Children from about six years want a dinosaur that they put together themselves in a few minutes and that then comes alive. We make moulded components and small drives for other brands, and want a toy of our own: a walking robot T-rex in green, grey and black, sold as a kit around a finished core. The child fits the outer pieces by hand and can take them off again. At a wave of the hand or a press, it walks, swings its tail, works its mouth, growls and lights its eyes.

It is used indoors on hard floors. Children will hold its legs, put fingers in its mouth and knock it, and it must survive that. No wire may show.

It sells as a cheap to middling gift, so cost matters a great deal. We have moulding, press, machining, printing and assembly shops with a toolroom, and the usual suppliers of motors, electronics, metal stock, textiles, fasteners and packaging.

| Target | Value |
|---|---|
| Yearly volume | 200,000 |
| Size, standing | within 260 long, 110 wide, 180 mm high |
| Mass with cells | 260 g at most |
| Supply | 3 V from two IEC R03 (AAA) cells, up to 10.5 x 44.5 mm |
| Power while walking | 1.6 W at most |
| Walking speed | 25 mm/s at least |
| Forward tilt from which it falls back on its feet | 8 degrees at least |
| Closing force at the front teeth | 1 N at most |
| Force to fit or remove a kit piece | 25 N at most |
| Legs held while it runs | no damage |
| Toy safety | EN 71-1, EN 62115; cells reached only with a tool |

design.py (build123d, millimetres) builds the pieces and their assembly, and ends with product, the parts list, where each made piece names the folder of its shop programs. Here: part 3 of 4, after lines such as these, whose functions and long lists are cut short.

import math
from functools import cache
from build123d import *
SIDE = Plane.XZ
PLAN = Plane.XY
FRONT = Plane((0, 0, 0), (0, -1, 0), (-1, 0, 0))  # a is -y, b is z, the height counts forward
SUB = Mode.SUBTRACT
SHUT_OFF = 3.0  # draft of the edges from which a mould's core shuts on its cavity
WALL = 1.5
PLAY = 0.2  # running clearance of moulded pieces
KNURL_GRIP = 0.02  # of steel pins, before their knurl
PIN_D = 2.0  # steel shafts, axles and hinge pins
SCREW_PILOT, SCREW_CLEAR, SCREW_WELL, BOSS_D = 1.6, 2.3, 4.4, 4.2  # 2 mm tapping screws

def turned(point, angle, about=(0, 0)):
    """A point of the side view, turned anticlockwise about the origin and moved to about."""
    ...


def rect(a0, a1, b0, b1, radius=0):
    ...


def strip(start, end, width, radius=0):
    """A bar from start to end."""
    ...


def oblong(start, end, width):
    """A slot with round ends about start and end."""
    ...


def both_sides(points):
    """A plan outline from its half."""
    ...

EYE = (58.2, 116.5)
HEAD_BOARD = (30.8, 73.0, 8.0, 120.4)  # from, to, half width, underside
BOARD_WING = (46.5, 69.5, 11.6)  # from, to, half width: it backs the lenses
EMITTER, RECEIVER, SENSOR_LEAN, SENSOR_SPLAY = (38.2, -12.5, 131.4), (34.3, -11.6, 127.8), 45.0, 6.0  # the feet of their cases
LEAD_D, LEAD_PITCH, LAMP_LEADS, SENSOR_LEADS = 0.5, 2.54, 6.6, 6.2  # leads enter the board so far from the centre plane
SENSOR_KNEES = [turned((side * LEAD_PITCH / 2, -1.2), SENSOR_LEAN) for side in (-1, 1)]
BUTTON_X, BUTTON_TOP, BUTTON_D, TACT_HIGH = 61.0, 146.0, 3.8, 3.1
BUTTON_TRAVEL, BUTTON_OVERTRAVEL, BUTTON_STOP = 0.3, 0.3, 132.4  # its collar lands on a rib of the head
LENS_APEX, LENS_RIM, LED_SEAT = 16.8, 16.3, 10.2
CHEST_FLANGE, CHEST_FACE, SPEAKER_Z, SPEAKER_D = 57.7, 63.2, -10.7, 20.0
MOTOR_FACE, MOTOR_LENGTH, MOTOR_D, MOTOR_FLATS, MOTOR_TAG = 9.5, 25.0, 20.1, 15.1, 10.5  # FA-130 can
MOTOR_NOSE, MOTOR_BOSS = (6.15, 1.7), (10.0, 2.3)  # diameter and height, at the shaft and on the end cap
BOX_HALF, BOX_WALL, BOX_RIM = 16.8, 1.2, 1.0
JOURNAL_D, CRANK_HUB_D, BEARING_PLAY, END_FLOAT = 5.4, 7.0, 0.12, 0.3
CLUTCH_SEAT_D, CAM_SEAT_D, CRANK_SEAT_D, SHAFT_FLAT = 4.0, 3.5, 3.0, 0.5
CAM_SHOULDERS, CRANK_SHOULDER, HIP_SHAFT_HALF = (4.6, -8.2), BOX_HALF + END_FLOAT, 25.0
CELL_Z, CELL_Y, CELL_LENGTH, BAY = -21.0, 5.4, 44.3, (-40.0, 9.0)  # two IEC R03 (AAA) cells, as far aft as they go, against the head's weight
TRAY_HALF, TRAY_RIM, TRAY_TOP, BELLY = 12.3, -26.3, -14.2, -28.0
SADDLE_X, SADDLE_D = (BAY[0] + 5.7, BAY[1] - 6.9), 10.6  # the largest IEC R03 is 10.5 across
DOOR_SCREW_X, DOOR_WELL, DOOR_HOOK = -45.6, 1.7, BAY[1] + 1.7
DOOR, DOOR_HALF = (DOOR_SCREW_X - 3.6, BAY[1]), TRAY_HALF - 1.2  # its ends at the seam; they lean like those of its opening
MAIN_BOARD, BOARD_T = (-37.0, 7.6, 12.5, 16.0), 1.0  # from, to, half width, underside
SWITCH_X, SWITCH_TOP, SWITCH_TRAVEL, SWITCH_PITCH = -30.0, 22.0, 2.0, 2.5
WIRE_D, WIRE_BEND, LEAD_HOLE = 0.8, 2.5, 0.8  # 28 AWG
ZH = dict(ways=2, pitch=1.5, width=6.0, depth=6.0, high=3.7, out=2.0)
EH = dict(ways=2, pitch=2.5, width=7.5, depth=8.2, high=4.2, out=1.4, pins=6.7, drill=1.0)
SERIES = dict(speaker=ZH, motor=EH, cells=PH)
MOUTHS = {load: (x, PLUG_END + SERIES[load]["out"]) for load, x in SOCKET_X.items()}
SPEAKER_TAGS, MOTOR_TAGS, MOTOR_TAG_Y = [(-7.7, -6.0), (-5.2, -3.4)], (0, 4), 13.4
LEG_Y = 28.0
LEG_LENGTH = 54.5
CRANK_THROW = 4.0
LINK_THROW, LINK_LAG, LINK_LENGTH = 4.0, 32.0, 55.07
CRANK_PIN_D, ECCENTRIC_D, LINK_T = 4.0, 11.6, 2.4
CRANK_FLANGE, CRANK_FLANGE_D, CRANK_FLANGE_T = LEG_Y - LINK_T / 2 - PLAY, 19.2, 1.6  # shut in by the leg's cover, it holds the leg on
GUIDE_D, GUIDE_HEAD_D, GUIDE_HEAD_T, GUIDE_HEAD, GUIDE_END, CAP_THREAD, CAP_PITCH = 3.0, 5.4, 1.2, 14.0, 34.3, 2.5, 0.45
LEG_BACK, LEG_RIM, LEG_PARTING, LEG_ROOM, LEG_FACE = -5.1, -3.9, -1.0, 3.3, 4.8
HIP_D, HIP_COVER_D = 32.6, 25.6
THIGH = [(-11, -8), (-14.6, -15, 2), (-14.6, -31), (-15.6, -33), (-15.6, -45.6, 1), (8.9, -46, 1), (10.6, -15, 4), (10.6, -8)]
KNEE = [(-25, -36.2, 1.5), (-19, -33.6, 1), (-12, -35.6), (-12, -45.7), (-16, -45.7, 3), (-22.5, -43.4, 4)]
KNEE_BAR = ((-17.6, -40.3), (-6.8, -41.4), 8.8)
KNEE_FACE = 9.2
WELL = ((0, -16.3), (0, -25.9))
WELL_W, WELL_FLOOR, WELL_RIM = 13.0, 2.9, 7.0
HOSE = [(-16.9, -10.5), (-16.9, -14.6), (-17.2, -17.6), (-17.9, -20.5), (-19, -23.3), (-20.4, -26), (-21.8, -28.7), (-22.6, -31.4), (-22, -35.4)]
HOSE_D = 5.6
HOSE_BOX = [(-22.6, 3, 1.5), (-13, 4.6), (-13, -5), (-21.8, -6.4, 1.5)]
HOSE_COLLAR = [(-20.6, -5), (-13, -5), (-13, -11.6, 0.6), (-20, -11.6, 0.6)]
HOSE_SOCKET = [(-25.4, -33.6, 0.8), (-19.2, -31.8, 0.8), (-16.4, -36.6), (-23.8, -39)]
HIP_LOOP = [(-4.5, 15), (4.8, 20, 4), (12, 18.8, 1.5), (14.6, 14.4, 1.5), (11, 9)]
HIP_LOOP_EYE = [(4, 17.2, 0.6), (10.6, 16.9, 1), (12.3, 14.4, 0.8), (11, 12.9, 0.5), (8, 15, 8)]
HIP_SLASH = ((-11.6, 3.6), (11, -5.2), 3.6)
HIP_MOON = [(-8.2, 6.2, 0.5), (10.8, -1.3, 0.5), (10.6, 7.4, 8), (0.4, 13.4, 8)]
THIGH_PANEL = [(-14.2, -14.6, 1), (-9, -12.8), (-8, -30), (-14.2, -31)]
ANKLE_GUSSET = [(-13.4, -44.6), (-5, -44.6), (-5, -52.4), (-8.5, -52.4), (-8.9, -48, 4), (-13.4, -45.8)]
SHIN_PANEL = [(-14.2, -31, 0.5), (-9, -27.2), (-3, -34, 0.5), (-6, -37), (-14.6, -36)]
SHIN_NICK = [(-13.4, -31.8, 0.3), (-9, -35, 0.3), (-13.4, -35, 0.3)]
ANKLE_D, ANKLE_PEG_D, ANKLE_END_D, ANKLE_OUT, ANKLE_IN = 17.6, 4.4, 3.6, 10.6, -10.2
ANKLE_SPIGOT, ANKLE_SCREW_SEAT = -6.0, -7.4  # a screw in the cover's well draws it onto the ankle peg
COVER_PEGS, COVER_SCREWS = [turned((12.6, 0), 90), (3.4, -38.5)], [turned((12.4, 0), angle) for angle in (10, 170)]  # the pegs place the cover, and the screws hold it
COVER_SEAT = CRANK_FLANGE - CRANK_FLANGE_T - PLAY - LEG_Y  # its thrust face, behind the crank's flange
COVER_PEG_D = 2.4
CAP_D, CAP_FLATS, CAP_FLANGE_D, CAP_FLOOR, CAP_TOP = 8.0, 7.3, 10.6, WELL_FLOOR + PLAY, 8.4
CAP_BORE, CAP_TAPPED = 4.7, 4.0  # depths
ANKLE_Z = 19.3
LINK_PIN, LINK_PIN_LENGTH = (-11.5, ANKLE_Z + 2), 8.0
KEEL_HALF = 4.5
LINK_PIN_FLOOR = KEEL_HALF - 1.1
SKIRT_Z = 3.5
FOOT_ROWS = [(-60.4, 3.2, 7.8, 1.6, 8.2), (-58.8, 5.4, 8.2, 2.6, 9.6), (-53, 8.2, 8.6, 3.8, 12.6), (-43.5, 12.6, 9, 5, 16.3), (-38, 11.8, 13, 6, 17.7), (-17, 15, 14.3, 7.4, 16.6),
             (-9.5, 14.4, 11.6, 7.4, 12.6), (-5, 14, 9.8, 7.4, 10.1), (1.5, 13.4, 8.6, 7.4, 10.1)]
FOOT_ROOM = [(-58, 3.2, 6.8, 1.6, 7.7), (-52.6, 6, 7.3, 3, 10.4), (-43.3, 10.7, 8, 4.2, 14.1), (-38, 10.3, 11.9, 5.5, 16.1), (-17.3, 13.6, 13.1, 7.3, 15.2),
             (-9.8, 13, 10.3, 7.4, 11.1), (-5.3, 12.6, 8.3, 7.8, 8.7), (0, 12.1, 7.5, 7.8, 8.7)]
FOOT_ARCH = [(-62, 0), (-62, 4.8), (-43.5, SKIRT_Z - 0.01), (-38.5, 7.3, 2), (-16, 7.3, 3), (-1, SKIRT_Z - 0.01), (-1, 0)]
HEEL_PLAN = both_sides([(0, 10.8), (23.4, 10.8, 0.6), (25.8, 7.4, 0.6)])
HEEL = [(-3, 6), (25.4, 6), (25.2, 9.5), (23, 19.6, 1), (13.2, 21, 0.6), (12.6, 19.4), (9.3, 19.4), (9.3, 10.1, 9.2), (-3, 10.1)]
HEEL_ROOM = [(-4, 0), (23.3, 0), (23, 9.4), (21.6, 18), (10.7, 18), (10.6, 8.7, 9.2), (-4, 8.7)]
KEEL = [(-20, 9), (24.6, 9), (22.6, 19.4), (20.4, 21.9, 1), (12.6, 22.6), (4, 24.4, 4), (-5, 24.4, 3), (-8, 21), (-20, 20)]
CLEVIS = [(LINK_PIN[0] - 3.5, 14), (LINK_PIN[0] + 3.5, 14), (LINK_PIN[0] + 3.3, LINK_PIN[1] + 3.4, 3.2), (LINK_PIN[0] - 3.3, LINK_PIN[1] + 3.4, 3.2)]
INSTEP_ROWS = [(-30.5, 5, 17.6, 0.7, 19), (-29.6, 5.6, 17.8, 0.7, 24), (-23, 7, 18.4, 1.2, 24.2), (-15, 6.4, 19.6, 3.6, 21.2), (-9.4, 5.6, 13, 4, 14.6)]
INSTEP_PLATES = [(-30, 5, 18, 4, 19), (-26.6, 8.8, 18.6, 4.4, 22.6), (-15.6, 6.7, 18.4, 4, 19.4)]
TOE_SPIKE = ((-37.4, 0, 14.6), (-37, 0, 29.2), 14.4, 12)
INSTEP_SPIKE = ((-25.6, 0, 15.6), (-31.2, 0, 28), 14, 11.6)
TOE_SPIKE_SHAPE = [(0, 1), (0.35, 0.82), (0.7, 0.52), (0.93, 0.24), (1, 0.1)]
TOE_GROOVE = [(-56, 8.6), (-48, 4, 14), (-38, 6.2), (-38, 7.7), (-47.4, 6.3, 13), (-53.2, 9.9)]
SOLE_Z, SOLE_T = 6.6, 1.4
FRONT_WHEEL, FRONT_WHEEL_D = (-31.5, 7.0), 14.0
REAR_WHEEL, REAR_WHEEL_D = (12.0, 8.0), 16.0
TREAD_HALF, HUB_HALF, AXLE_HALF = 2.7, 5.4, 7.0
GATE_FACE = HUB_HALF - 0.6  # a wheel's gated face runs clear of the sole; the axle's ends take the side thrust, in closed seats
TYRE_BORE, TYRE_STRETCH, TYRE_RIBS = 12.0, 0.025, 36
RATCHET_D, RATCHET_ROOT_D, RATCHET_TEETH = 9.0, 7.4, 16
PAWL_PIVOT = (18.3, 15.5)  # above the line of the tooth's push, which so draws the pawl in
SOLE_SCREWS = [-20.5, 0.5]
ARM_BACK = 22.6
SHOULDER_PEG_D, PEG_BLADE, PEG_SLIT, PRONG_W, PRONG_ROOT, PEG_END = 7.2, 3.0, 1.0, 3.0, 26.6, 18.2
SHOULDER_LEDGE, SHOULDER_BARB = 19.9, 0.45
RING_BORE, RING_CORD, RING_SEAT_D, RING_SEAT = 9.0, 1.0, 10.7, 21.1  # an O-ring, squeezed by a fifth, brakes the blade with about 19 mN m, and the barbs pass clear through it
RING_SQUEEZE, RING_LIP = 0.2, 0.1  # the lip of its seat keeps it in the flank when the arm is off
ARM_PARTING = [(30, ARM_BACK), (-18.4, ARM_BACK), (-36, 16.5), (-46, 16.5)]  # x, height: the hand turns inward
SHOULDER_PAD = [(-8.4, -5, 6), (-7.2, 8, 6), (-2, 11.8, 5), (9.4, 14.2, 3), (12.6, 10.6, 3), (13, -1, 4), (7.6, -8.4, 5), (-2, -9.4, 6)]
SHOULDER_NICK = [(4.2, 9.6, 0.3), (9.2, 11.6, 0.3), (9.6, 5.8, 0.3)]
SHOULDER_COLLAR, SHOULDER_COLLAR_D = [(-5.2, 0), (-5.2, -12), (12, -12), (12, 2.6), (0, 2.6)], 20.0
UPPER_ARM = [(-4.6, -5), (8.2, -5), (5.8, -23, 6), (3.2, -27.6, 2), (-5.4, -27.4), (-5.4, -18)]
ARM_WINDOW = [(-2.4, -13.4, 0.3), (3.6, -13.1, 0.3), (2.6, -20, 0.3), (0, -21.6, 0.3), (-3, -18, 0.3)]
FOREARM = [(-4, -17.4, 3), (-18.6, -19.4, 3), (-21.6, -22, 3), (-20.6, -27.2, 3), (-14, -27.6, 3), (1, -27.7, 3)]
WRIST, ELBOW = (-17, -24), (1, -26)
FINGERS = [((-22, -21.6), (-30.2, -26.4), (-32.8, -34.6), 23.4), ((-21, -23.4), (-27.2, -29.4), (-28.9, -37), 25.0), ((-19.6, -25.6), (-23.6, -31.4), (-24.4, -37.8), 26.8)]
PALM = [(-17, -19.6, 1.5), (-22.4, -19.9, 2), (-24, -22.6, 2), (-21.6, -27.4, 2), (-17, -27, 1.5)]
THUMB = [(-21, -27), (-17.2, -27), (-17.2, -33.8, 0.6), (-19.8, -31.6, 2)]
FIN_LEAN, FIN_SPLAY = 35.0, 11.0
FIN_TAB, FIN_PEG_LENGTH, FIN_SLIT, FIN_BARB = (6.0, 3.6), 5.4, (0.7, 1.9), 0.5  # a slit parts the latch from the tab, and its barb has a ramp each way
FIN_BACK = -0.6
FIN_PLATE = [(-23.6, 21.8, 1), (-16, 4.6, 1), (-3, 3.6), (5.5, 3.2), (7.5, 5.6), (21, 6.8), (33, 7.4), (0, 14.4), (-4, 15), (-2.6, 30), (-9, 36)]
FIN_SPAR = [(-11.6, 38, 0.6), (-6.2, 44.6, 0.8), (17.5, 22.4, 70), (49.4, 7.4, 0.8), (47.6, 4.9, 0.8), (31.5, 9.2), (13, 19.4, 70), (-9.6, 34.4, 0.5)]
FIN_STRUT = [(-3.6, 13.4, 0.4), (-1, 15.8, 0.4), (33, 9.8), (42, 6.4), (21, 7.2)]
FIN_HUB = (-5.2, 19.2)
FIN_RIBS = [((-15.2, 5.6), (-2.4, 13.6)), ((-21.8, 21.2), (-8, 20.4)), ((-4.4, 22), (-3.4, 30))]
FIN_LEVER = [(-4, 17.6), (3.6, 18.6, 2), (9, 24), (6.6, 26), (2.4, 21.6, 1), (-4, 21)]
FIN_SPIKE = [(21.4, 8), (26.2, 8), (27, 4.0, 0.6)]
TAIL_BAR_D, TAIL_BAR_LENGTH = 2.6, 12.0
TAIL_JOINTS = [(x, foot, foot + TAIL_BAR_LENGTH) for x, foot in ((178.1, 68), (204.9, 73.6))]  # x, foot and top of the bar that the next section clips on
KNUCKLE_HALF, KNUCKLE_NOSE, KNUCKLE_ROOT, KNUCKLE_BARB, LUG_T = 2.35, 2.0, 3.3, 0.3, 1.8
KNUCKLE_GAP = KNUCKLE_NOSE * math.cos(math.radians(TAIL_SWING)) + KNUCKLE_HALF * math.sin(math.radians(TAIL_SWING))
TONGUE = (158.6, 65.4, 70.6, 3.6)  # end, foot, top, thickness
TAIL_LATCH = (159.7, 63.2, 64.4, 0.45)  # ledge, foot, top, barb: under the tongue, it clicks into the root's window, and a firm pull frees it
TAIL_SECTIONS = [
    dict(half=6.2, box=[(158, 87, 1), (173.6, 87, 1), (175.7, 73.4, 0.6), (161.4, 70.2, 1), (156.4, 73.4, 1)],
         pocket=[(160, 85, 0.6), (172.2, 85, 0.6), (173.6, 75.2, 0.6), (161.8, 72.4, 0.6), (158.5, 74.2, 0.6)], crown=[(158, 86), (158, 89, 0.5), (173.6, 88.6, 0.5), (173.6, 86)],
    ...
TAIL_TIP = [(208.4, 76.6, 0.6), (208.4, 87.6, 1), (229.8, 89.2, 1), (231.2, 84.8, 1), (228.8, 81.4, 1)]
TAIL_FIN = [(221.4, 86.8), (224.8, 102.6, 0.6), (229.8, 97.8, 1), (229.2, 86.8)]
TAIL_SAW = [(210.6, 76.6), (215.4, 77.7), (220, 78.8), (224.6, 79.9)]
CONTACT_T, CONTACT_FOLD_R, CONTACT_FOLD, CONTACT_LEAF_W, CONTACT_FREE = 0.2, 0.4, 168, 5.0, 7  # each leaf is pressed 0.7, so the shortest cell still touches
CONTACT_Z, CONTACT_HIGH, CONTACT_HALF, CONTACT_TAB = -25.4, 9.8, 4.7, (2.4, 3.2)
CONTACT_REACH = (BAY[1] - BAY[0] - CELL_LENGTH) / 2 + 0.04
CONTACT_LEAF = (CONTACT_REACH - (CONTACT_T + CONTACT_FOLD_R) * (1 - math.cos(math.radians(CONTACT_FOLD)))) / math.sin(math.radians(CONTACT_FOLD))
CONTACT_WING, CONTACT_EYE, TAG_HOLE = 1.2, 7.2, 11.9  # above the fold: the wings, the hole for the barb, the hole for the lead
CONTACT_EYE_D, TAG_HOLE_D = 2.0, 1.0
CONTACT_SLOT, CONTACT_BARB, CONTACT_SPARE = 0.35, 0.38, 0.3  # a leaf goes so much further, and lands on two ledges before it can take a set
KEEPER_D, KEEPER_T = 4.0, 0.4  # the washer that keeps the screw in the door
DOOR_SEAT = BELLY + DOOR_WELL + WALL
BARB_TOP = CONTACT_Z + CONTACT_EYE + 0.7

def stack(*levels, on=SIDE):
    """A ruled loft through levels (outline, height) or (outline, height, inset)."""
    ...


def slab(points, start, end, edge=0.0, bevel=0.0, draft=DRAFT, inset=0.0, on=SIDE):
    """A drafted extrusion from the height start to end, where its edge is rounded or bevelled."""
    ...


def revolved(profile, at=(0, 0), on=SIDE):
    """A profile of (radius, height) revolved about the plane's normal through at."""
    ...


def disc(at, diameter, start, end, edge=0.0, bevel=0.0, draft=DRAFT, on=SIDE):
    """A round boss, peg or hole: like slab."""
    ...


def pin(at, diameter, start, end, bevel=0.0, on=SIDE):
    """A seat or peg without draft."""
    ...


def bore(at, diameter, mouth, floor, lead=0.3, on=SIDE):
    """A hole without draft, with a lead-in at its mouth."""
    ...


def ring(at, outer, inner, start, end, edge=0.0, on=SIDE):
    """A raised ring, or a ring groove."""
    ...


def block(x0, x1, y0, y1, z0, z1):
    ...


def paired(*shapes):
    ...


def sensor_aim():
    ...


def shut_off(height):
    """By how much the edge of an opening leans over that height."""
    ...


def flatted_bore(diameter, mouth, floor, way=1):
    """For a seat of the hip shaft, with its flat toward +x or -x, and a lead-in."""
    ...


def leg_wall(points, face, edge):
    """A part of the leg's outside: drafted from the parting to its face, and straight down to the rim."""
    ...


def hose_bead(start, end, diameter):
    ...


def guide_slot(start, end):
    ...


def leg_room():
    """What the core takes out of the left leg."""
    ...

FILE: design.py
@cache
def make_left_leg():
    ankle, knee = (0, -LEG_LENGTH), KNEE_BAR[0]
    with BuildPart() as leg:
        add([disc((0, 0), HIP_D, LEG_PARTING, LEG_FACE, edge=1.6), pin((0, 0), HIP_D, LEG_PARTING, LEG_RIM)])
        add(leg_wall(THIGH, LEG_FACE - 0.1, 0.8))
        add([slab(KNEE, LEG_PARTING, 6.2, bevel=1.4), slab(KNEE, LEG_PARTING, LEG_RIM, draft=0)])
        add(leg_wall(HOSE_BOX, 4.0, 1.2))
        for collar in (HOSE_COLLAR, HOSE_SOCKET):
            add([slab(collar, LEG_PARTING, 2.6, bevel=1.2), slab(collar, LEG_PARTING, LEG_RIM + 0.1, bevel=1.0)])
        add([hose_bead(a, b, HOSE_D) for a, b in zip(HOSE, HOSE[1:])])
        add([slab(HIP_LOOP, LEG_PARTING, 0.2, edge=0.6), slab(HIP_LOOP, LEG_PARTING, -3, draft=0)])
        add(slab(HIP_LOOP_EYE, 2, -4, draft=0.5), mode=SUB)
        add(slab(oblong((-17.6, 1.2), (-17.2, -3.8), 1.3), 3, 4.6, edge=0.4))
        # hip cover, shaped like a slotted screw head
        add(ring((0, 0), HIP_COVER_D + 1.8, HIP_COVER_D - 0.2, LEG_FACE + 0.5, LEG_FACE - 0.5), mode=SUB)
        add(disc((0, 0), HIP_COVER_D, LEG_FACE - 1, 6.1, edge=0.6))
        add([slab(strip(*HIP_SLASH), 6.5, 5.4, draft=20), slab(HIP_MOON, 6.5, 5.7, draft=10)], mode=SUB)
        # well round the guide pin
        add(slab(oblong(*WELL, WELL_W + 6.4), LEG_FACE - 1, WELL_RIM - 0.5, edge=0.8, draft=3))
        add(slab(oblong(*WELL, WELL_W + 3.8), WELL_RIM, WELL_RIM - 1.2, draft=3), mode=SUB)
        add(slab(oblong(*WELL, WELL_W + 2.4), WELL_RIM - 1.5, WELL_RIM, edge=0.4))
        add([slab(THIGH_PANEL, LEG_FACE - 1, 5.6, bevel=1.1), slab(SHIN_PANEL, LEG_FACE - 1, 6.1, bevel=0.5)])
        add(slab(SHIN_NICK, 6.3, 5, draft=10), mode=SUB)
        add(slab(oblong(*WELL, WELL_W), WELL_RIM + 0.1, WELL_FLOOR, draft=2), mode=SUB)
        # knee with its screw head, ankle with its damper
        add([slab(oblong(*KNEE_BAR), LEG_ROOM, KNEE_FACE - 0.8, edge=0.7), slab(oblong(*KNEE_BAR[:2], KNEE_BAR[2] - 1.8), LEG_FACE, KNEE_FACE, edge=0.5)])
        add(slab(strip((-7.2, -36.6), (-8.4, -46), 1.1), KNEE_FACE + 0.2, KNEE_FACE - 0.7, draft=10), mode=SUB)
        add(slab(ANKLE_GUSSET, LEG_FACE - 1, 6.3, bevel=0.5))
        add(disc((knee[0] - 0.6, knee[1]), 4.6, KNEE_FACE - 1, KNEE_FACE + 1.3, edge=0.9))
        add(slab(strip((knee[0] - 1.4, knee[1] + 2.6), (knee[0] + 0.2, knee[1] - 2.6), 1.0), KNEE_FACE + 1.5, KNEE_FACE + 0.5, draft=5), mode=SUB)
        add(slab([(-7, -42), (5.2, -42), (5.2, -50), (-7, -50)], LEG_ROOM, 6.6, bevel=1.2))
        add([slab(oblong((4.2, -36.4), (5.2, -41), 2.6), LEG_ROOM, 6.0, edge=1.0), slab(oblong((5.6, -42.4), (6.8, -49), 4.6), LEG_ROOM, 7.6, edge=1.8)])
        add(revolved([(0, 4), (ANKLE_D / 2, 4), (ANKLE_D / 2 - 0.1, 8, 0.8), (7.9, 8.1), (7.8, ANKLE_OUT, 0.9), (6, ANKLE_OUT, 0.3), (5.7, ANKLE_OUT - 0.6), (0, ANKLE_OUT - 0.6)], ankle))
        add(leg_room(), mode=SUB)
        add(guide_slot(WELL_FLOOR + 0.5, 1), mode=SUB)
        add([disc(ankle, ANKLE_PEG_D, KEEL_HALF + 0.3, -KEEL_HALF - 0.3, draft=0.6), pin(ankle, ANKLE_END_D, 0, ANKLE_SPIGOT, bevel=0.2)])
        add(disc(ankle, SCREW_PILOT + 0.05, ANKLE_SPIGOT, 1.3, draft=0.6), mode=SUB)
    return leg.part


def make_right_leg():
    return mirror(make_left_leg(), Plane.XZ)


def leg_cover_room():
    """Round the foot's keel and the ankle peg."""
    ankle = (0, -LEG_LENGTH)
    return [disc(ankle, ANKLE_D + 1.4, LEG_RIM + 1, -KEEL_HALF - 0.3), ring(ankle, ANKLE_D - 2 * WALL, ANKLE_END_D + 3, -KEEL_HALF, ANKLE_IN + WALL),
            bore(ankle, ANKLE_END_D + 0.1, -KEEL_HALF - 0.3, ANKLE_SPIGOT, lead=0.2), pin(ankle, SCREW_CLEAR, -KEEL_HALF, ANKLE_SCREW_SEAT)]


def countersinks():
    return [revolved([(0, LEG_BACK), (2.1, LEG_BACK), (SCREW_CLEAR / 2, LEG_BACK + 2.1 - SCREW_CLEAR / 2), (SCREW_CLEAR / 2, COVER_SEAT), (0, COVER_SEAT)], at) for at in COVER_SCREWS]


@cache
def make_left_leg_cover():
    ankle = (0, -LEG_LENGTH)
    with BuildPart() as cover:
        add([disc((0, 0), HIP_D, LEG_RIM, LEG_BACK), slab(THIGH, LEG_RIM, LEG_BACK), slab(KNEE, LEG_RIM, LEG_BACK)])
        add(slab([(-7, -42), (5.2, -42), (5.2, -50), (-7, -50)], LEG_RIM, -7, bevel=1.0))
        add(disc(ankle, ANKLE_D, LEG_RIM, ANKLE_IN, edge=1.2))
        add([*leg_cover_room(), disc(ankle, SCREW_WELL - 0.2, ANKLE_IN, ANKLE_SCREW_SEAT)], mode=SUB)
        add(pin((0, 0), HIP_D - 2 * WALL - 0.4, LEG_RIM, COVER_SEAT) & slab(rect(-20, 20, -9, 9.6), LEG_RIM, COVER_SEAT, draft=0))
        add([pin((0, 0), 2 * CRANK_THROW + CRANK_HUB_D + 0.6, 0, LEG_BACK - 1), guide_slot(LEG_RIM + 1, LEG_BACK - 1), *countersinks()], mode=SUB)
        add([pin(at, COVER_PEG_D, LEG_RIM, LEG_RIM + 2.9, bevel=0.3) for at in COVER_PEGS])
    return cover.part


def make_right_leg_cover():
    return mirror(make_left_leg_cover(), Plane.XZ)


def cap_bore(diameter=CAP_THREAD):
    return pin((0, 0), diameter, CAP_FLOOR, CAP_FLOOR + CAP_BORE)


def make_guide_cap(hole=CAP_THREAD):
    with BuildPart() as cap:
        add(slab(rect(-CAP_FLATS / 2, CAP_FLATS / 2, -CAP_D / 2, CAP_D / 2, 3.0), CAP_FLOOR, CAP_TOP, edge=0.6))
        add(disc((0, 0), CAP_FLANGE_D, CAP_FLOOR, CAP_FLOOR + 1, edge=0.3))
        add([cap_bore(hole), pin((0, 0), 1.4, CAP_FLOOR, CAP_TOP + 1)], mode=SUB)
    return cap.part


def make_link():
    """Runs from the crank's eccentric, past the guide pin, down to the foot; only its end is seen."""
    low, half = (0, -LINK_LENGTH), LINK_T / 2
    with BuildPart() as link:
        add(pin((0, 0), ECCENTRIC_D + 3.6, -half, half))
        add(slab([(-6.2, -2), (-6, -20, 10), (-4.6, -40, 10), (-1.9, -LINK_LENGTH), (1.7, -LINK_LENGTH), (-1.3, -39.4, 10), (-2.6, -20, 10), (-1.4, -5)], -half, half, draft=0))
        for way in (1, -1):
            add([slab([(-3.85, -44), (-1.9, -LINK_LENGTH), (1.7, -LINK_LENGTH), (-0.5, -44)], 0, way * 1.9, draft=0), pin(low, 4.6, 0, way * 1.9)])
        add([pin((0, 0), ECCENTRIC_D + 0.15, -3, 3), pin(low, PIN_D + BEARING_PLAY, -3, 3)], mode=SUB)
    return link.part


def crank_half(flat):
    """Hub on the hip shaft, flange, eccentric for the link, and pin for the leg. flat: the shaft's flat lies toward the pin (1) or away from it (-1)."""
    eccentric, outer = turned((LINK_THROW, 0), -LINK_LAG), CRANK_FLANGE + LINK_T + 2 * PLAY
    with BuildPart() as crank:
        add(disc((0, 0), CRANK_HUB_D, CRANK_FLANGE, CRANK_SHOULDER, bevel=0.4, draft=0.6))
        add([pin((CRANK_THROW, 0), CRANK_FLANGE_D, CRANK_FLANGE, CRANK_FLANGE - CRANK_FLANGE_T), pin(eccentric, ECCENTRIC_D, CRANK_FLANGE, outer, bevel=0.3)])
        add(pin((CRANK_THROW, 0), CRANK_PIN_D, outer, LEG_Y + 4.3, bevel=0.4))
        add(flatted_bore(CRANK_SEAT_D, CRANK_SHOULDER, HIP_SHAFT_HALF + 0.4, flat), mode=SUB)
    return crank.part


def make_left_crank():
    return crank_half(1)


def make_right_crank():
    return mirror(crank_half(-1), Plane.XZ)


# ---------------------------------------------------------------- feet


def facets(rows, base, lean=0.12):
    """A faceted body along x. Rows: x, half width, height of the skirt, half width and height of the deck."""
    wires = []
    for x, half, skirt, deck_half, deck in rows:
        top = half - lean * (skirt - SKIRT_Z)
        side = [(half + lean * (SKIRT_Z - base), base), (top, skirt), (deck_half, deck)]
        wires.append(Wire.make_polygon([(x, y, z) for y, z in side] + [(x, -y, z) for y, z in reversed(side)]))
    return Solid.make_loft(wires, ruled=True)


def ridge(profile, half, base, lean):
    """A side profile, as wide as 2 x half at the height base, and leaning in above."""
    rise = 30 * math.tan(math.radians(lean))
    return slab(profile, -20, 20, draft=0) & slab([(-half, base), (half, base), (half - rise, base + 30), (rise - half, base + 30)], -40, 70, draft=0, on=FRONT)


def horn(root, tip, length, width):
    """A spike of level oval sections."""
    root, tip = Vector(root), Vector(tip)
    return Solid.make_loft([Wire([Edge.make_ellipse(length / 2 * size, width / 2 * size, Plane(root + (tip - root) * t))]) for t, size in TOE_SPIKE_SHAPE])


def bearers(at, length, start, end):
    """The two walls at the ends of an axle."""
    return paired(slab(rect(at[0] - length / 2, at[0] + length / 2, HUB_HALF + PLAY, AXLE_HALF + 1.6), start, end, draft=0.5, on=PLAN))


@cache
def foot_room():
    """What the core takes out of the foot."""
    root, tip, width, thickness = TOE_SPIKE
    with BuildPart() as room:
        add(facets(FOOT_ROOM, 1))
        add(ridge(HEEL_ROOM, 8.7, 1, 3.5))
        add([slab(rect(-6.6, 19.6, -3.1, 3.1), 1, 20.4, draft=0.6, on=PLAN), slab(rect(-19, -6, -3.6, 3.6), 1, 17, draft=0.6, on=PLAN)])
        add(horn((root[0], 0, 12), (tip[0], 0, tip[2] - 4.5), width - 3.8, thickness - 3.6))
        add(stack((rect(-30.6, -17.6, -4.9, 4.9, 1.5), 12), (rect(-30.4, -18, -4.6, 4.6, 2.4), 18), (rect(-30.2, -27.4, -1, 1, 0.6), 23.4), on=PLAN))
        add(ridge(FOOT_ARCH, 19, 0, SHUT_OFF))
        for (x, z), length in ((FRONT_WHEEL, 3), (REAR_WHEEL, 2.6), (PAWL_PIVOT, 3.4)):
            add(bearers((x, z), length, 24, z + PIN_D / 2 + 0.1), mode=SUB)
        add(disc((SOLE_SCREWS[0], 0), BOSS_D + 0.3, 24, SOLE_Z + SOLE_T, draft=0.6, on=PLAN), mode=SUB)
        add(slab(rect(SOLE_SCREWS[1] - 2.2, SOLE_SCREWS[1] + 2.2, -4.2, 4.2), 24, SOLE_Z + SOLE_T, draft=0.5, on=PLAN), mode=SUB)
        add([disc((x, 0), SCREW_PILOT + 0.05, SOLE_Z + SOLE_T, floor, draft=0.6, on=PLAN) for x, floor in zip(SOLE_SCREWS, (19.6, 14.2))])
    return room.part


def foot_pin_holes():
    """Ankle and link pin: a side core."""
    return [pin((0, ANKLE_Z), ANKLE_PEG_D + 0.15, KEEL_HALF + 0.4, -40), pin(LINK_PIN, PIN_D - KNURL_GRIP, LINK_PIN_FLOOR, -40)]


def make_foot():
    skin = facets(FOOT_ROWS, SKIRT_Z)
    with BuildPart() as foot:
        add(skin)
        add(paired(slab(TOE_GROOVE, 25, 4, draft=0, on=PLAN).cut(skin.moved(Location((0, -0.6, -0.6))))), mode=SUB)
        add(slab(HEEL_PLAN, SKIRT_Z, 9.4, draft=3, on=PLAN))
        add(ridge(HEEL, 10.5, SKIRT_Z, 4) & slab(HEEL_PLAN, SKIRT_Z, 24, inset=0.2, on=PLAN))
        add(ridge(KEEL, KEEL_HALF + 0.1, 9, 0.6))
        add([facets(rows, 11, lean=0.04) for rows in (INSTEP_ROWS, INSTEP_PLATES)])
        add([horn(*TOE_SPIKE), horn(*INSTEP_SPIKE)])
        add(ridge(CLEVIS, KEEL_HALF + 0.1, 9, 0.6))
        add(slab(rect(LINK_PIN[0] - 3.7, LINK_PIN[0] + 3.7, -2.25, 2.25), 26, LINK_PIN[1] - 2.9, on=PLAN), mode=SUB)
        add(foot_room(), mode=SUB)
        add(foot_pin_holes(), mode=SUB)
    return foot.part


def axle_seats():
    return [slab(oblong(at, (at[0], at[1] + 5), PIN_D + PLAY), -AXLE_HALF - end, AXLE_HALF + end, draft=0) for at, end in ((FRONT_WHEEL, PLAY), (REAR_WHEEL, PLAY), (PAWL_PIVOT, 1.2))]


def make_sole():
    """Carries the axles and the pawl in open seats, which the foot closes."""
    top = SOLE_Z + SOLE_T
    with BuildPart() as sole:
        add(slab(both_sides([(-42, 5, 2), (-36, 8.4), (-6, 8.4), (-2, 8.1), (21.4, 8.1, 1), (22.2, 5.5, 1)]), SOLE_Z, top, draft=0, on=PLAN))
        for x, z in (FRONT_WHEEL, REAR_WHEEL):
            add(paired(slab([(x - 5.5, SOLE_Z + 0.1), (x - 3, z - 2.6, 3), (x + 3, z - 2.6, 3), (x + 5.5, SOLE_Z + 0.1)], HUB_HALF + PLAY, 8.1, draft=0)))
        for (x, z), length, half in ((REAR_WHEEL, 4.6, 8.0), (PAWL_PIVOT, 4.4, 7.5)):
            add(paired(slab(rect(x - length / 2, x + length / 2, HUB_HALF + PLAY, half), SOLE_Z + 0.5, z + PIN_D / 2, draft=0.5, on=PLAN)))
        for (x, z), diameter in ((FRONT_WHEEL, FRONT_WHEEL_D), (REAR_WHEEL, REAR_WHEEL_D)):
            add([slab(rect(x - diameter / 2 - 0.6, x + diameter / 2 + 0.6, -TREAD_HALF - 0.5, TREAD_HALF + 0.5), 2, 12, draft=0, on=PLAN),
                 slab(rect(x - 5, x + 5, -HUB_HALF - PLAY, HUB_HALF + PLAY), 2, 12, draft=0, on=PLAN)], mode=SUB)
        add(axle_seats(), mode=SUB)
        add([pin((x, 0), SCREW_CLEAR, 2, 12, on=PLAN) for x in SOLE_SCREWS], mode=SUB)
    return sole.part


def make_front_wheel():
    r = FRONT_WHEEL_D / 2
    half = [(2.1, GATE_FACE), (2.2, 0.8), (r - 1.8, 0.8), (r - 1.7, TREAD_HALF), (r - 0.15, TREAD_HALF, 0.6)]
    with BuildPart() as wheel:
        add(revolved([(0, GATE_FACE), *half, (r, 0), *((p[0], -p[1], *p[2:]) for p in reversed(half)), (0, -GATE_FACE)]))
        add(bore((0, 0), PIN_D - KNURL_GRIP, GATE_FACE, -HUB_HALF), mode=SUB)
    return wheel.part


def make_rear_wheel():
    """Hub for the tyre, with the ratchet beside it."""
    step = 360 / RATCHET_TEETH
    teeth = [p for k in range(RATCHET_TEETH) for p in (turned((RATCHET_ROOT_D / 2, 0), 90 - k * step), turned((RATCHET_D / 2, 0), 90 - (k + 0.8) * step), turned((RATCHET_D / 2, 0), 90 - (k + 1) * step))]
    with BuildPart() as wheel:
        add(pin((0, 0), TYRE_BORE, TREAD_HALF, -TREAD_HALF, bevel=0.4))
        add(ring((0, 0), TYRE_BORE - 3, 4.6, -TREAD_HALF - 0.1, TREAD_HALF - WALL), mode=SUB)
        add([slab(teeth, TREAD_HALF, GATE_FACE, draft=0), disc((0, 0), 4.4, 0, -HUB_HALF)])
        add(bore((0, 0), PIN_D - KNURL_GRIP, GATE_FACE, -HUB_HALF - 1), mode=SUB)
    return wheel.part


def make_tyre():
    r = REAR_WHEEL_D / 2
    with BuildPart() as tyre:
        with BuildSketch(SIDE):
            Circle(r)
            with PolarLocations(r, TYRE_RIBS, start_angle=180 / TYRE_RIBS):
                Circle(0.35, mode=SUB)
            Circle(TYRE_BORE / 2 * (1 - TYRE_STRETCH), mode=SUB)
        extrude(amount=TREAD_HALF, both=True)
    return tyre.part


def make_pawl():
    """Lies on the ratchet by its weight, so that the wheel only rolls forward."""
    wheel, gap = (REAR_WHEEL[0] - PAWL_PIVOT[0], REAR_WHEEL[1] - PAWL_PIVOT[1]), 90 + 360 / RATCHET_TEETH
    tooth = [turned((RATCHET_D / 2 + 1.2, 0, 0.5), gap - 2, wheel), turned((RATCHET_ROOT_D / 2 + 0.15, 0), gap - 2.5, wheel), turned((RATCHET_D / 2 + 0.2, 0), gap - 19, wheel)]
    with BuildPart() as pawl:
        add(pin((0, 0), PIN_D, 0, AXLE_HALF, bevel=0.2))
        add(pin((0, 0), PIN_D, 0, -AXLE_HALF, bevel=0.2))
        add(slab([(1.7, 2, 1.6), *tooth, (1.7, -1.7, 1.6)], TREAD_HALF + 0.5, HUB_HALF, draft=0))
        add(disc((0, 0), 2.8, HUB_HALF - 1, -HUB_HALF, draft=0.5))
    return pawl.part


# ---------------------------------------------------------------- arms


def arm_room():
    """All that lies behind the left arm's back, with the pockets that core it out."""
    with BuildPart() as room:
        add(slab([*((x, -h) for x, h in ARM_PARTING), (-46, 0), (30, 0)], -50, 30, draft=0, on=PLAN))
        add([slab(SHOULDER_PAD, ARM_BACK - 1, 26, inset=WALL), disc((0, 0), RING_BORE + 2.2, ARM_BACK - 1, PRONG_ROOT)])
        add(slab(oblong((-7, -22.8), (-11.6, -23.2), 5.4), ARM_BACK - 1, 25.8, edge=1.2))
        add([disc(WRIST, 4.2, ARM_BACK - 2, 26.4), ring(WRIST, 7.6, 6, ARM_BACK - 2, ARM_BACK + 0.7)])
        add([slab(oblong(turned((2, 0), -140, start), turned((1.6, 0), 40, end), 1.8), 15, top - 1.5) for start, end, _, top in FINGERS])
    return room.part


def peg_split():
    """The slits between the blade and the prongs."""
    return [slab(rect(*sorted((way * PEG_BLADE / 2, way * (PEG_BLADE / 2 + PEG_SLIT))), -4.6, 4.6), PEG_END, PRONG_ROOT, draft=0.5, inset=-0.04) for way in (1, -1)]

def peg_necks():
    """Between each barb and the arm's back, with the way that it opens."""
    inner, low = PEG_BLADE / 2 + PEG_SLIT + 0.2, SHOULDER_LEDGE + 0.05 - SHOULDER_BARB
    return [(block(*sorted((way * inner, way * 60)), -ARM_BACK, -low, -PRONG_W, PRONG_W), name) for way, name in ((1, "+X"), (-1, "-X"))]


def shoulder_peg():
    r, barb, ring_r = SHOULDER_PEG_D / 2, SHOULDER_PEG_D / 2 + SHOULDER_BARB, RING_SEAT_D / 2 - RING_CORD + RING_SQUEEZE
    tip = [(r - 0.3, PEG_END), (0, PEG_END)]
    with BuildPart() as peg:
        add(revolved([(0, 27), (ring_r, 27), (ring_r, RING_SEAT + 0.4), (r, RING_SEAT + 0.05), (r, PEG_END + 0.4), *tip]) & slab(rect(-PEG_BLADE / 2 - 0.5, PEG_BLADE / 2 + 0.5, -9, 9), 28, 17, draft=0))
        add(revolved([(0, 27), (barb, 27), (barb, ARM_BACK), (r, ARM_BACK), (r, SHOULDER_LEDGE + 0.05), (barb, SHOULDER_LEDGE + 0.05 - SHOULDER_BARB), (barb, PEG_END + 1.1), *tip])
            & slab(rect(-9, 9, -PRONG_W / 2, PRONG_W / 2), 28, 17, draft=0))
        add(peg_split(), mode=SUB)
    return peg.part


def make_shoulder_ring():
    with BuildPart() as o_ring:
        Torus((RING_BORE + RING_CORD) / 2, RING_CORD / 2)
    return o_ring.part


@cache
def make_left_arm():
    with BuildPart() as arm:
        add(slab(SHOULDER_PAD, ARM_BACK - 1, 27.5, edge=2.0))
        add(slab(SHOULDER_NICK, 26, 28.1, bevel=0.5))
        add(slab(UPPER_ARM, ARM_BACK - 1, 26.7, edge=1.1))
        add(disc((0, 0), SHOULDER_COLLAR_D, ARM_BACK - 1, 28, edge=0.5) & slab(SHOULDER_COLLAR, ARM_BACK - 1, 29))
        add(revolved([(0, ARM_BACK), (8.2, ARM_BACK), (8, 28.6, 1), (6.4, 28.6, 0.4), (6.1, 27.6), (5.1, 27.6), (4.9, 30.6, 1.3), (0, 30.6)]))
        add(slab(strip((-4.2, 3.6), (4.2, -3.6), 1.9), 31, 29.7, draft=8), mode=SUB)
        add(slab(FOREARM, 19, 27.9, edge=2.6))
        add([slab(oblong((x, -22.8), (x + 2.6, -27.4), 1.2), 28.2, 27.1, draft=10) for x in (-11.2, -8.2)], mode=SUB)
        add([ring(WRIST, 6.6, 4, 25, 29, edge=0.4), disc(ELBOW, 3.6, ARM_BACK - 1, 28.3, edge=0.5)])
        for start, end, tip, top in FINGERS:
            add(slab(strip(start, end, 4.4, 0.4), 15, top, bevel=0.7))
            way = math.degrees(math.atan2(tip[1] - end[1], tip[0] - end[0]))
            claw = [(-1.4, -2), (0.5 * math.dist(end, tip), -2.3, 6), (math.dist(end, tip), -0.5, 0.7), (math.dist(end, tip), 1.2, 0.7), (0.45 * math.dist(end, tip), 1.5, 4), (-1.4, 2)]
            add(slab([turned(p, way, end) for p in claw], 15, top - 1.3, bevel=0.6, draft=0.6))
        add([slab(THUMB, 19, 24.6, bevel=0.5), slab(PALM, 19, 25.4, edge=1.0)])
        add(slab(ARM_WINDOW, 28, ARM_BACK - 1, draft=2), mode=SUB)
        add(arm_room(), mode=SUB)
        add(shoulder_peg())
    return arm.part


def make_right_arm():
    return mirror(make_left_arm(), Plane.XZ)


# ---------------------------------------------------------------- fins

FIN_PEG_PLANE = Plane((0, 0, 0), (1, 0, 0), (0, -math.sin(math.radians(FIN_LEAN)), -math.cos(math.radians(FIN_LEAN))))


@cache
def make_left_fin():
    with BuildPart() as fin:
        add([slab(FIN_PLATE, FIN_BACK, 0.8), slab(FIN_SPAR, FIN_BACK, 3.2, bevel=1.0), slab(FIN_STRUT, FIN_BACK, 2.8, bevel=0.8), slab(FIN_LEVER, FIN_BACK, 2.0, bevel=0.7)])
        add([slab(oblong((-22.6, 21.2), (-15.4, 5.6), 1.5), 0, 1.9, edge=0.5), slab(oblong((-22.6, 21.4), (-9.4, 34.8), 1.5), 0, 1.9, edge=0.5),
             *(slab(oblong(*ends, 1.2), 0, 1.7, edge=0.4) for ends in FIN_RIBS)])
        add(slab(strip((-10.4, 36.6), (-4.8, 42.9), 3.4, 0.6), FIN_BACK, 3.7, bevel=0.5))
        add(slab([(-5.6, 37.6), (14.8, 20.8, 70), (44, 7), (44.4, 7.9), (15.4, 21.7, 70), (-4.9, 38.4)], 3.4, 2.6, draft=10), mode=SUB)
        add(slab(FIN_SPIKE, FIN_BACK, 2.2, bevel=0.6))
        add(revolved([(0, FIN_BACK), (4.2, FIN_BACK), (4, 2.4, 0.5), (2.9, 2.5), (2.7, 3.8, 0.8), (1.6, 3.8), (1.5, 6, 0.4), (0, 6)], FIN_HUB))
        add([slab(strip(turned((2, 0), a, FIN_HUB), turned((-2, 0), a, FIN_HUB), 0.8), 6.2, 5.3, draft=5) for a in (20, 110)], mode=SUB)
        add(disc(FIN_HUB, 3, -1, 2.2), mode=SUB)
        add(slab([(-3.8, 0.2), (3.8, 0.2), (4.6, 5), (-4.6, 5)], -2.2, 2.2, draft=0) & slab(rect(-9, 9, -9, 9), 0, -9, draft=0, on=FIN_PEG_PLANE))
        tab, ledge = lambda reach: rect(-FIN_TAB[0] / 2, FIN_TAB[0] / 2 + reach, -FIN_TAB[1] / 2, FIN_TAB[1] / 2), FIN_PEG_LENGTH + 0.1
        add(slab(tab(0), -1.5, ledge, draft=0, on=FIN_PEG_PLANE))
        add(stack((tab(0), ledge), (tab(FIN_BARB), ledge + 0.35), (tab(FIN_BARB), ledge + 0.6), (tab(-0.1), ledge + 1.8), on=FIN_PEG_PLANE))
        add(slab(rect(*FIN_SLIT, -12, 1.3), -9, 9, draft=0), mode=SUB)
    return fin.part


def make_right_fin():
    return mirror(make_left_fin(), Plane.XZ)


# ---------------------------------------------------------------- tail


def tail_lugs(joint):
    x, foot, top = joint
    plan = [(x - KNUCKLE_GAP - 1, 0), (x + 2.3, 0), (x + 2.3, -2.3, 2.2), (x - KNUCKLE_GAP - 1, -2.3)]
    return [slab(plan, z, z + LUG_T, draft=0, on=PLAN) for z in (foot, top - LUG_T)]


def tail_bar(joint):
    return pin((joint[0], 0), TAIL_BAR_D, joint[1] + 1, joint[2] - 1, on=PLAN)


def tail_knuckle(joint):
    """Its front corners meet the section ahead at the end of the swing."""
    x, foot, top = joint
    return block(x - KNUCKLE_NOSE, x + KNUCKLE_ROOT + 1.2, -KNUCKLE_HALF, 0, foot + LUG_T + 0.15, top - LUG_T - 0.15)


def knuckle_hole(joint):
    """Parts the knuckle into two jaws: mouth, throat, seat for the bar, and the slot that lets them spring. It opens downward."""
    x, r, throat = joint[0], TAIL_BAR_D / 2 + PLAY / 2, TAIL_BAR_D / 2 - KNUCKLE_BARB
    jaw = [(x - KNUCKLE_NOSE - 0.1, r + 0.25), (x - 1.2, throat), (x - 0.9, throat), (x - 0.3, r, 0.8), (x + 0.6, r, 0.8), (x + 1.1, throat - 0.15), (x + 1.7, r, 0.4), (x + KNUCKLE_ROOT - 0.1, r, 0.8)]
    return slab(both_sides(jaw), joint[2] - LUG_T, 30, draft=0, on=PLAN)


def tongue_socket():
    end, foot, top, thickness = TONGUE
    ledge, under = TAIL_LATCH[:2]
    way = lambda high, reach: slab(rect(-thickness / 2, thickness / 2, under, high), -reach, -140, draft=-0.6, inset=-0.02, on=FRONT)
    return way(top, end).fuse(way(foot, ledge + 2))


def tail_half(half, box, pocket, crown, frame, window, fin, socket, teeth):
    with BuildPart() as section:
        add([slab(frame, 0, 3.0, draft=0), slab(box, 0, half, bevel=0.6), slab(crown, 0, half - 2, bevel=1.0), slab(fin, 0, 1.0, bevel=0.4)])
        add([slab([(x - 1, z + 1), (x - 0.3, z - 1.3, 0.4), (x + 1.4, z + 1.2)], 0, 1.6) for x, z in teeth])
        add([stack((window, 3.1, -0.7), (window, 2.3, 0.05), (window, -0.5, 0.28)), slab(pocket, half + 0.2, 0.7, draft=3)], mode=SUB)
        add(disc(socket, 6.4, 0, half + 0.4, edge=0.6))
        add(disc(socket, 3.4, half + 0.6, -0.1), mode=SUB)
    return section.part


def make_tail_root():
    with BuildPart() as section:
        add(tail_half(**TAIL_SECTIONS[0]))
        add(tail_lugs(TAIL_JOINTS[0]))
        mirror(about=Plane.XZ)
        add(tail_bar(TAIL_JOINTS[0]))
        add(tongue_socket(), mode=SUB)
    return section.part


def make_tail_middle():
    with BuildPart() as section:
        add(tail_half(**TAIL_SECTIONS[1]))
        add([tail_knuckle(TAIL_JOINTS[0]), *tail_lugs(TAIL_JOINTS[1])])
        mirror(about=Plane.XZ)
        add(tail_bar(TAIL_JOINTS[1]))
        add(knuckle_hole(TAIL_JOINTS[0]), mode=SUB)
    return section.part


def make_tail_tip():
    with BuildPart() as section:
        add([slab(TAIL_TIP, 0, 2.1, bevel=1.0), slab(TAIL_FIN, 0, 0.9, bevel=0.3), tail_knuckle(TAIL_JOINTS[1])])
        add([slab([(x - 1.6, z + 1), (x + 0.2, z - 2.6, 0.5), (x + 1.8, z + 1.4)], 0, 0.8) for x, z in TAIL_SAW])
        add([slab(oblong((x, 87.6 + (x - 208) / 13), (x, 86.6 + (x - 208) / 13), 1.6), 0, 1.7, edge=0.5) for x in (212, 215, 218)])
        add(stack((strip((209, 80.6), (227.2, 83.6), 3, 1.4), 0), (strip((209.5, 80.7), (213, 81.3), 1.5, 0.7), 11.5)))
        mirror(about=Plane.XZ)
        add(knuckle_hole(TAIL_JOINTS[1]), mode=SUB)
    return section.part


# ---------------------------------------------------------------- cells, contacts, boards


def leaf_ledges():
    """They hang from the roof into the fold of each contact, beside its barb."""
    tip = CONTACT_Z + CONTACT_T + CONTACT_FOLD_R + CONTACT_LEAF * math.cos(math.radians(180 - CONTACT_FOLD))
    face = CONTACT_REACH - CONTACT_T - CONTACT_SPARE
    ledges = []
    for x, way in zip(BAY, (1, -1)):
        for span in ((-TRAY_HALF, -CELL_Y - 1.6), (1.6 - CELL_Y, CELL_Y - 1.6), (CELL_Y + 1.6, TRAY_HALF)):
            plan = lambda out: rect(*sorted((x + way * 0.75, x + way * out)), *span)
            ledges.append(stack((plan(face), TRAY_TOP, -0.08), (plan(face), tip - 0.6), (plan(face - 0.2), tip - 1.6, 0.02), on=PLAN))
    return ledges


def tray_room():
    """The bay with two saddles for the cells, the contacts' slots, the notch for the door's hook and the hole for its screw."""
    roof, half = CONTACT_Z + CONTACT_HIGH, CONTACT_HALF + 0.02
    pocket = lambda *sizes: slab(rect(*sizes), TRAY_RIM, roof, draft=0.6, inset=-0.11, on=PLAN)
    seats = [pin((y, CELL_Z + 0.05), SADDLE_D, -20, 60, on=FRONT) for y in (-CELL_Y, CELL_Y)]
    saddles = [block(x, x + 1.2, -TRAY_HALF, TRAY_HALF, CELL_Z + 2.4, TRAY_TOP).cut(*seats) for x in SADDLE_X]
    with BuildPart() as room:
        add([pocket(BAY[0] + 1.6, BAY[1] - 1.6, 1.4 - TRAY_HALF, TRAY_HALF - 1.4), pocket(BAY[0], BAY[0] + 2, -CELL_Y - 3.8, CELL_Y + 3.8), pocket(BAY[0], BAY[0] + CONTACT_SLOT, -CELL_Y - half, CELL_Y + half)])
        add([pocket(BAY[1] - deep, BAY[1], y - wide, y + wide) for y in (-CELL_Y, CELL_Y) for deep, wide in ((2, 3.8), (CONTACT_SLOT, half))])
        add(saddles + leaf_ledges(), mode=SUB)
        add(block(BAY[1] - 3, BAY[1] + 2, -2.3, 2.3, TRAY_RIM, BELLY + 3.2))
    return [room.part, disc((DOOR_SCREW_X, 0), SCREW_PILOT + 0.05, DOOR_SEAT, CELL_Z + 2, draft=0.6, on=PLAN)]


def barb_windows():
    """Over each barb that holds a contact; the terminals' tags pass through the rear ones."""
    return [block(x, x + 1.1, y - 1.5, y + 1.5, BARB_TOP, TRAY_TOP + 1) for x in (BAY[0] - 0.04, BAY[1] - 1.06) for y in (-CELL_Y, CELL_Y)]


def make_cell_tray():
    """Takes two IEC R03 (AAA) cells, with a slot, a barb and two ledges for each contact."""
    with BuildPart() as tray:
        add(slab(rect(BAY[0] - 1.3, BAY[1] + 1.3, -TRAY_HALF, TRAY_HALF, 0.6), TRAY_RIM, TRAY_TOP, draft=0.5, on=PLAN))
        add(disc((DOOR_SCREW_X, 0), BOSS_D, DOOR_SEAT, CELL_Z + 2, draft=0.5, on=PLAN))
        add(slab(both_sides([(BAY[0] - 0.6, 6), (DOOR_SCREW_X - 3.2, 3, 2)]), DOOR_SEAT, DOOR_SEAT + 1.9, on=PLAN))
        add([*tray_room(), *barb_windows()], mode=SUB)
        add([slab(rect(x, x + 15, -9.4, 9.4, 2), TRAY_TOP + 0.1, CONTACT_Z + CONTACT_HIGH - 0.1, on=PLAN) for x in (BAY[0] + 7.5, BAY[1] - 22.5)], mode=SUB)
        add([slab([(x - way * 0.2, CONTACT_Z + CONTACT_EYE - 0.9), (x + way * CONTACT_BARB, CONTACT_Z + CONTACT_EYE + 0.2), (x + way * CONTACT_BARB, BARB_TOP), (x - way * 0.2, BARB_TOP)], -y - 0.6, 0.6 - y, draft=0)
             for x, way in zip(BAY, (1, -1)) for y in (-CELL_Y, CELL_Y)])
    return tray.part


def door_well():
    return pin((DOOR_SCREW_X, 0), SCREW_WELL - 0.2, BELLY, BELLY + DOOR_WELL, on=PLAN)


def make_cell_door():
    inner, lean = BELLY + WALL, shut_off(DOOR_HALF)
    with BuildPart() as door:
        add(slab(both_sides([(DOOR[0], 2), (DOOR[0] + lean, DOOR_HALF, 1), (DOOR[1] - lean, DOOR_HALF, 1), (DOOR[1], 2)]), inner, BELLY, on=PLAN))
        add(slab(rect(BAY[1] - 2, DOOR_HOOK, -2, 2, 0.5), inner + 0.2, inner + 1.3, on=PLAN))
        add(slab(rect(BAY[1] - 1.9, BAY[1], -1.8, 1.8), inner, inner + 0.5, draft=0, on=PLAN))
        add(disc((DOOR_SCREW_X, 0), SCREW_WELL + 2.1, inner, inner + DOOR_WELL, on=PLAN))
        add([slab(rect(x, x + 1.2, -8, 8), inner, CELL_Z - 5.25, on=PLAN) for x in (BAY[0] + 9.3, BAY[1] - 10.5)])
        add([pin((DOOR_SCREW_X, 0), SCREW_CLEAR, BELLY, inner + 3, on=PLAN), door_well()], mode=SUB)
        add(pin((DOOR_SCREW_X, 0), KEEPER_D + PLAY, DOOR_SEAT + 1, DOOR_SEAT - KEEPER_T - 0.1, on=PLAN), mode=SUB)
    return door.part


def make_keeper():
    with BuildPart() as keeper:
        with BuildSketch():
            Circle(KEEPER_D / 2)
            Circle(1, mode=SUB)
        extrude(amount=KEEPER_T)
    return keeper.part


def contact_leaf(y):
    r, outer = CONTACT_FOLD_R, CONTACT_FOLD_R + CONTACT_T
    with BuildPart() as leaf:
        with BuildSketch(SIDE.offset(-y)):
            with BuildLine():
                tip = lambda radius: turned((-radius, -CONTACT_LEAF), CONTACT_FOLD, (outer, 0))
                end = lambda radius: turned((-radius, 0), CONTACT_FOLD, (outer, 0))
                Polyline((0, 0), (0, CONTACT_WING), (CONTACT_T, CONTACT_WING), (CONTACT_T, 0))
                CenterArc((outer, 0), r, 180, CONTACT_FOLD)
                Polyline(end(r), tip(r), tip(outer), end(outer))
                CenterArc((outer, 0), outer, 180, CONTACT_FOLD)
            make_face()
        extrude(amount=CONTACT_LEAF_W / 2, both=True)
    return leaf.part


def make_cell_terminal():
    width, high = CONTACT_TAB
    with BuildPart() as terminal:
        add([block(0, CONTACT_T, -CONTACT_HALF, CONTACT_HALF, CONTACT_WING, CONTACT_HIGH), block(0, CONTACT_T, -width / 2, width / 2, CONTACT_HIGH, CONTACT_HIGH + high), contact_leaf(0)])
        add([pin((0, TAG_HOLE), TAG_HOLE_D, -1, 1, on=FRONT), pin((0, CONTACT_EYE), CONTACT_EYE_D, -1, 1, on=FRONT)], mode=SUB)
    return terminal.part


def make_cell_bridge():
    with BuildPart() as bridge:
        add([block(0, CONTACT_T, -CELL_Y - CONTACT_HALF, CELL_Y + CONTACT_HALF, CONTACT_WING, CONTACT_HIGH), contact_leaf(-CELL_Y), contact_leaf(CELL_Y)])
        add([pin((y, CONTACT_EYE), CONTACT_EYE_D, -1, 1, on=FRONT) for y in (-CELL_Y, CELL_Y)], mode=SUB)
    return bridge.part


def board_outline(start, end, half, wing=None):
    return both_sides([(start, -half), *([(wing[0], -half), (wing[0], -wing[2]), (wing[1], -wing[2]), (wing[1], -half)] if wing else []), (end, -half)])


def lead_holes(x, y, pitch=LEAD_PITCH):
    return [(x + side * pitch / 2, y) for side in (-1, 1)]


def socket_pins(series, x=0.0, mouth=0.0):
    return lead_holes(x, mouth + series["pins"], series["pitch"]) if "pins" in series else []


def bare_board(outline, *drillings):
    """Drillings: a diameter, and the places of its holes."""
    with BuildPart() as board:
        with BuildSketch():
            Polygon(*outline, align=None)
            for diameter, holes in drillings:
                with Locations(*holes):
                    Circle(diameter / 2, mode=SUB)
        extrude(amount=BOARD_T)
    return board.part


def make_main_board():
    sockets = [(series["drill"], socket_pins(series, *MOUTHS[load])) for load, series in SERIES.items() if "drill" in series]
    return bare_board(board_outline(*MAIN_BOARD[:3]), *sockets, (LEAD_HOLE, [(SWITCH_X + k * SWITCH_PITCH, 0) for k in (-1, 0, 1)]))


def sensor_holes(place):
    return [(round(place[0] + x, 2), -SENSOR_LEADS) for x, _ in SENSOR_KNEES]


def make_head_board():
    holes = [*sensor_holes(EMITTER), *sensor_holes(RECEIVER), *lead_holes(EYE[0], -LAMP_LEADS), *lead_holes(EYE[0], LAMP_LEADS)]
    return bare_board(board_outline(*HEAD_BOARD[:3], BOARD_WING), (LEAD_HOLE, holes))


# ---------------------------------------------------------------- bought parts


def make_motor():
    """FA-130 can, shaft toward the left."""
    rear = MOTOR_FACE - MOTOR_LENGTH
    with BuildPart() as motor:
        add(pin((0, 0), MOTOR_D, MOTOR_FACE, rear) & block(-MOTOR_FLATS / 2, MOTOR_FLATS / 2, -30, 30, -20, 20))
        add([pin((0, 0), MOTOR_NOSE[0], 0, MOTOR_FACE + MOTOR_NOSE[1]), pin((0, 0), MOTOR_BOSS[0], 0, rear - MOTOR_BOSS[1])])
        add([block(x - 0.15, x + 0.15, MOTOR_TAG_Y - 1, MOTOR_TAG_Y + 1, 8, MOTOR_TAG) for x in MOTOR_TAGS])
        add(pin((0, 0), PIN_D + 0.04, MOTOR_FACE + 2, rear + 1), mode=SUB)
    return motor.part


def make_motor_shaft():
    return pin((0, 0), PIN_D, MOTOR_FACE - MOTOR_LENGTH + 1.1, BOX_HALF - BOX_WALL - 0.4, bevel=0.2)


def make_cell():
    return revolved([(0, 0), (4.75, 0), (5.15, 0.5), (5.15, 42.6), (4.75, 43.1), (1.85, 43.1), (1.85, CELL_LENGTH), (0, CELL_LENGTH)], on=PLAN)


def make_speaker():
    r = SPEAKER_D / 2
    with BuildPart() as speaker:
        add(revolved([(0, 55.2), (5.5, 55.2), (5.5, 56.8), (r, 56.8), (r, 59.8), (r - 1, 59.8), (r - 1, 59.3), (4, 58.4), (0, 59.2)], (0, SPEAKER_Z), FRONT))
        add([pin((-y, z), 1.4, 56.8, 56.4, on=FRONT) for y, z in SPEAKER_TAGS])
    return speaker.part


def make_switch():
    foot = MAIN_BOARD[3] + BOARD_T - SWITCH_TOP
    with BuildPart() as switch:
        add([block(-4.3, 4.3, -1.9, 1.9, foot, 0), *(pin((k * SWITCH_PITCH, 0), 0.6, foot, foot - BOARD_T - 0.6, on=PLAN) for k in (-1, 0, 1))])
        add(block(-2.85, 2.85, -1.25, 1.25, -1.5, 0), mode=SUB)
    return switch.part


def make_switch_slider():
    with BuildPart() as slider:
        add(block(-1.8, 1.8, -1.2, 1.2, -1.45, 4.6))
        add([block(x - 0.2, x + 0.2, -2, 2, 4.1, 5) for x in (-1, 0, 1)], mode=SUB)
    return slider.part


def make_push_switch():
    with BuildPart() as switch:
        add(block(-3.25, 3.25, -3, 3, 0, TACT_HIGH - 0.8))
        add(pin((0, 0), 3.1, 1.2 - BUTTON_TRAVEL, TACT_HIGH, on=PLAN), mode=SUB)
    return switch.part


def make_push_switch_stem():
    return pin((0, 0), 3, 1.2, TACT_HIGH, on=PLAN)


def lamp_case(on):
    return revolved([(0, 0), (1.9, 0), (1.9, 1), (1.5, 1), (1.5, 5.16, 1.45), (0, 5.16)], on=on)


def make_lamp():
    """A 3 mm lamp that looks to the left; its leads are bent up into the head board."""
    r, knee = LEAD_D / 2, LED_SEAT - 1 - LAMP_LEADS
    with BuildPart() as lamp:
        add(lamp_case(SIDE))
        for x, _ in lead_holes(0, 0):
            add([block(x - r, x + r, -0.5, knee, -r, r), block(x - r, x + r, knee - r, knee + r, -r, HEAD_BOARD[3] + BOARD_T + 0.6 - EYE[1])])
    return lamp.part


def sensor(place):
    """A 3 mm case; its leads run inward, and down into the head board."""
    r, inward = LEAD_D / 2, -SENSOR_LEADS - place[1]
    with BuildPart() as part:
        add(lamp_case(Plane((0, 0, 0), z_dir=sensor_aim())))
        for x, z in SENSOR_KNEES:
            add(slab(strip((x, z), turned((0, 1.8), SENSOR_LEAN, (x, z)), LEAD_D), -r, r, draft=0))
            add([block(x - r, x + r, -r, inward, z - r, z + r), block(x - r, x + r, inward - r, inward + r, HEAD_BOARD[3] - 0.6 - place[2], z + r)])
    return part.part


def make_emitter():
    return sensor(EMITTER)


def make_receiver():
    return sensor(RECEIVER)


def plug_nose(width, depth, high, grip=0.0, **_):
    """With its key, from the socket's mouth inward."""
    half, wall = width / 2 - 0.6 + grip, 0.5 - grip
    return [block(-half, half, 0, depth - 2, wall - high, -wall), block(-0.5, 0.5, 0, depth - 2.4, -high, -high / 2)]


def socket_body(series):
    """Under a board, with its mouth on y = 0, toward the left."""
    with BuildPart() as socket:
        add(block(-series["width"] / 2, series["width"] / 2, 0, series["depth"], -series["high"], 0))
        add(plug_nose(**series), mode=SUB)
        for at in socket_pins(series):
            add(pin(at, LEAD_D, -1, BOARD_T + 0.6, on=PLAN))
    return socket.part


def plug_body(series):
    with BuildPart() as plug:
        add([*plug_nose(**series, grip=0.01), block(0.1 - series["width"] / 2, series["width"] / 2 - 0.1, -series["out"], 0, 0.15 - series["high"], -0.15)])
    return plug.part


def make_speaker_socket():
    return socket_body(ZH)


def make_speaker_plug():
    return plug_body(ZH)


def make_motor_socket():
    return socket_body(EH)


def make_motor_plug():
    return plug_body(EH)
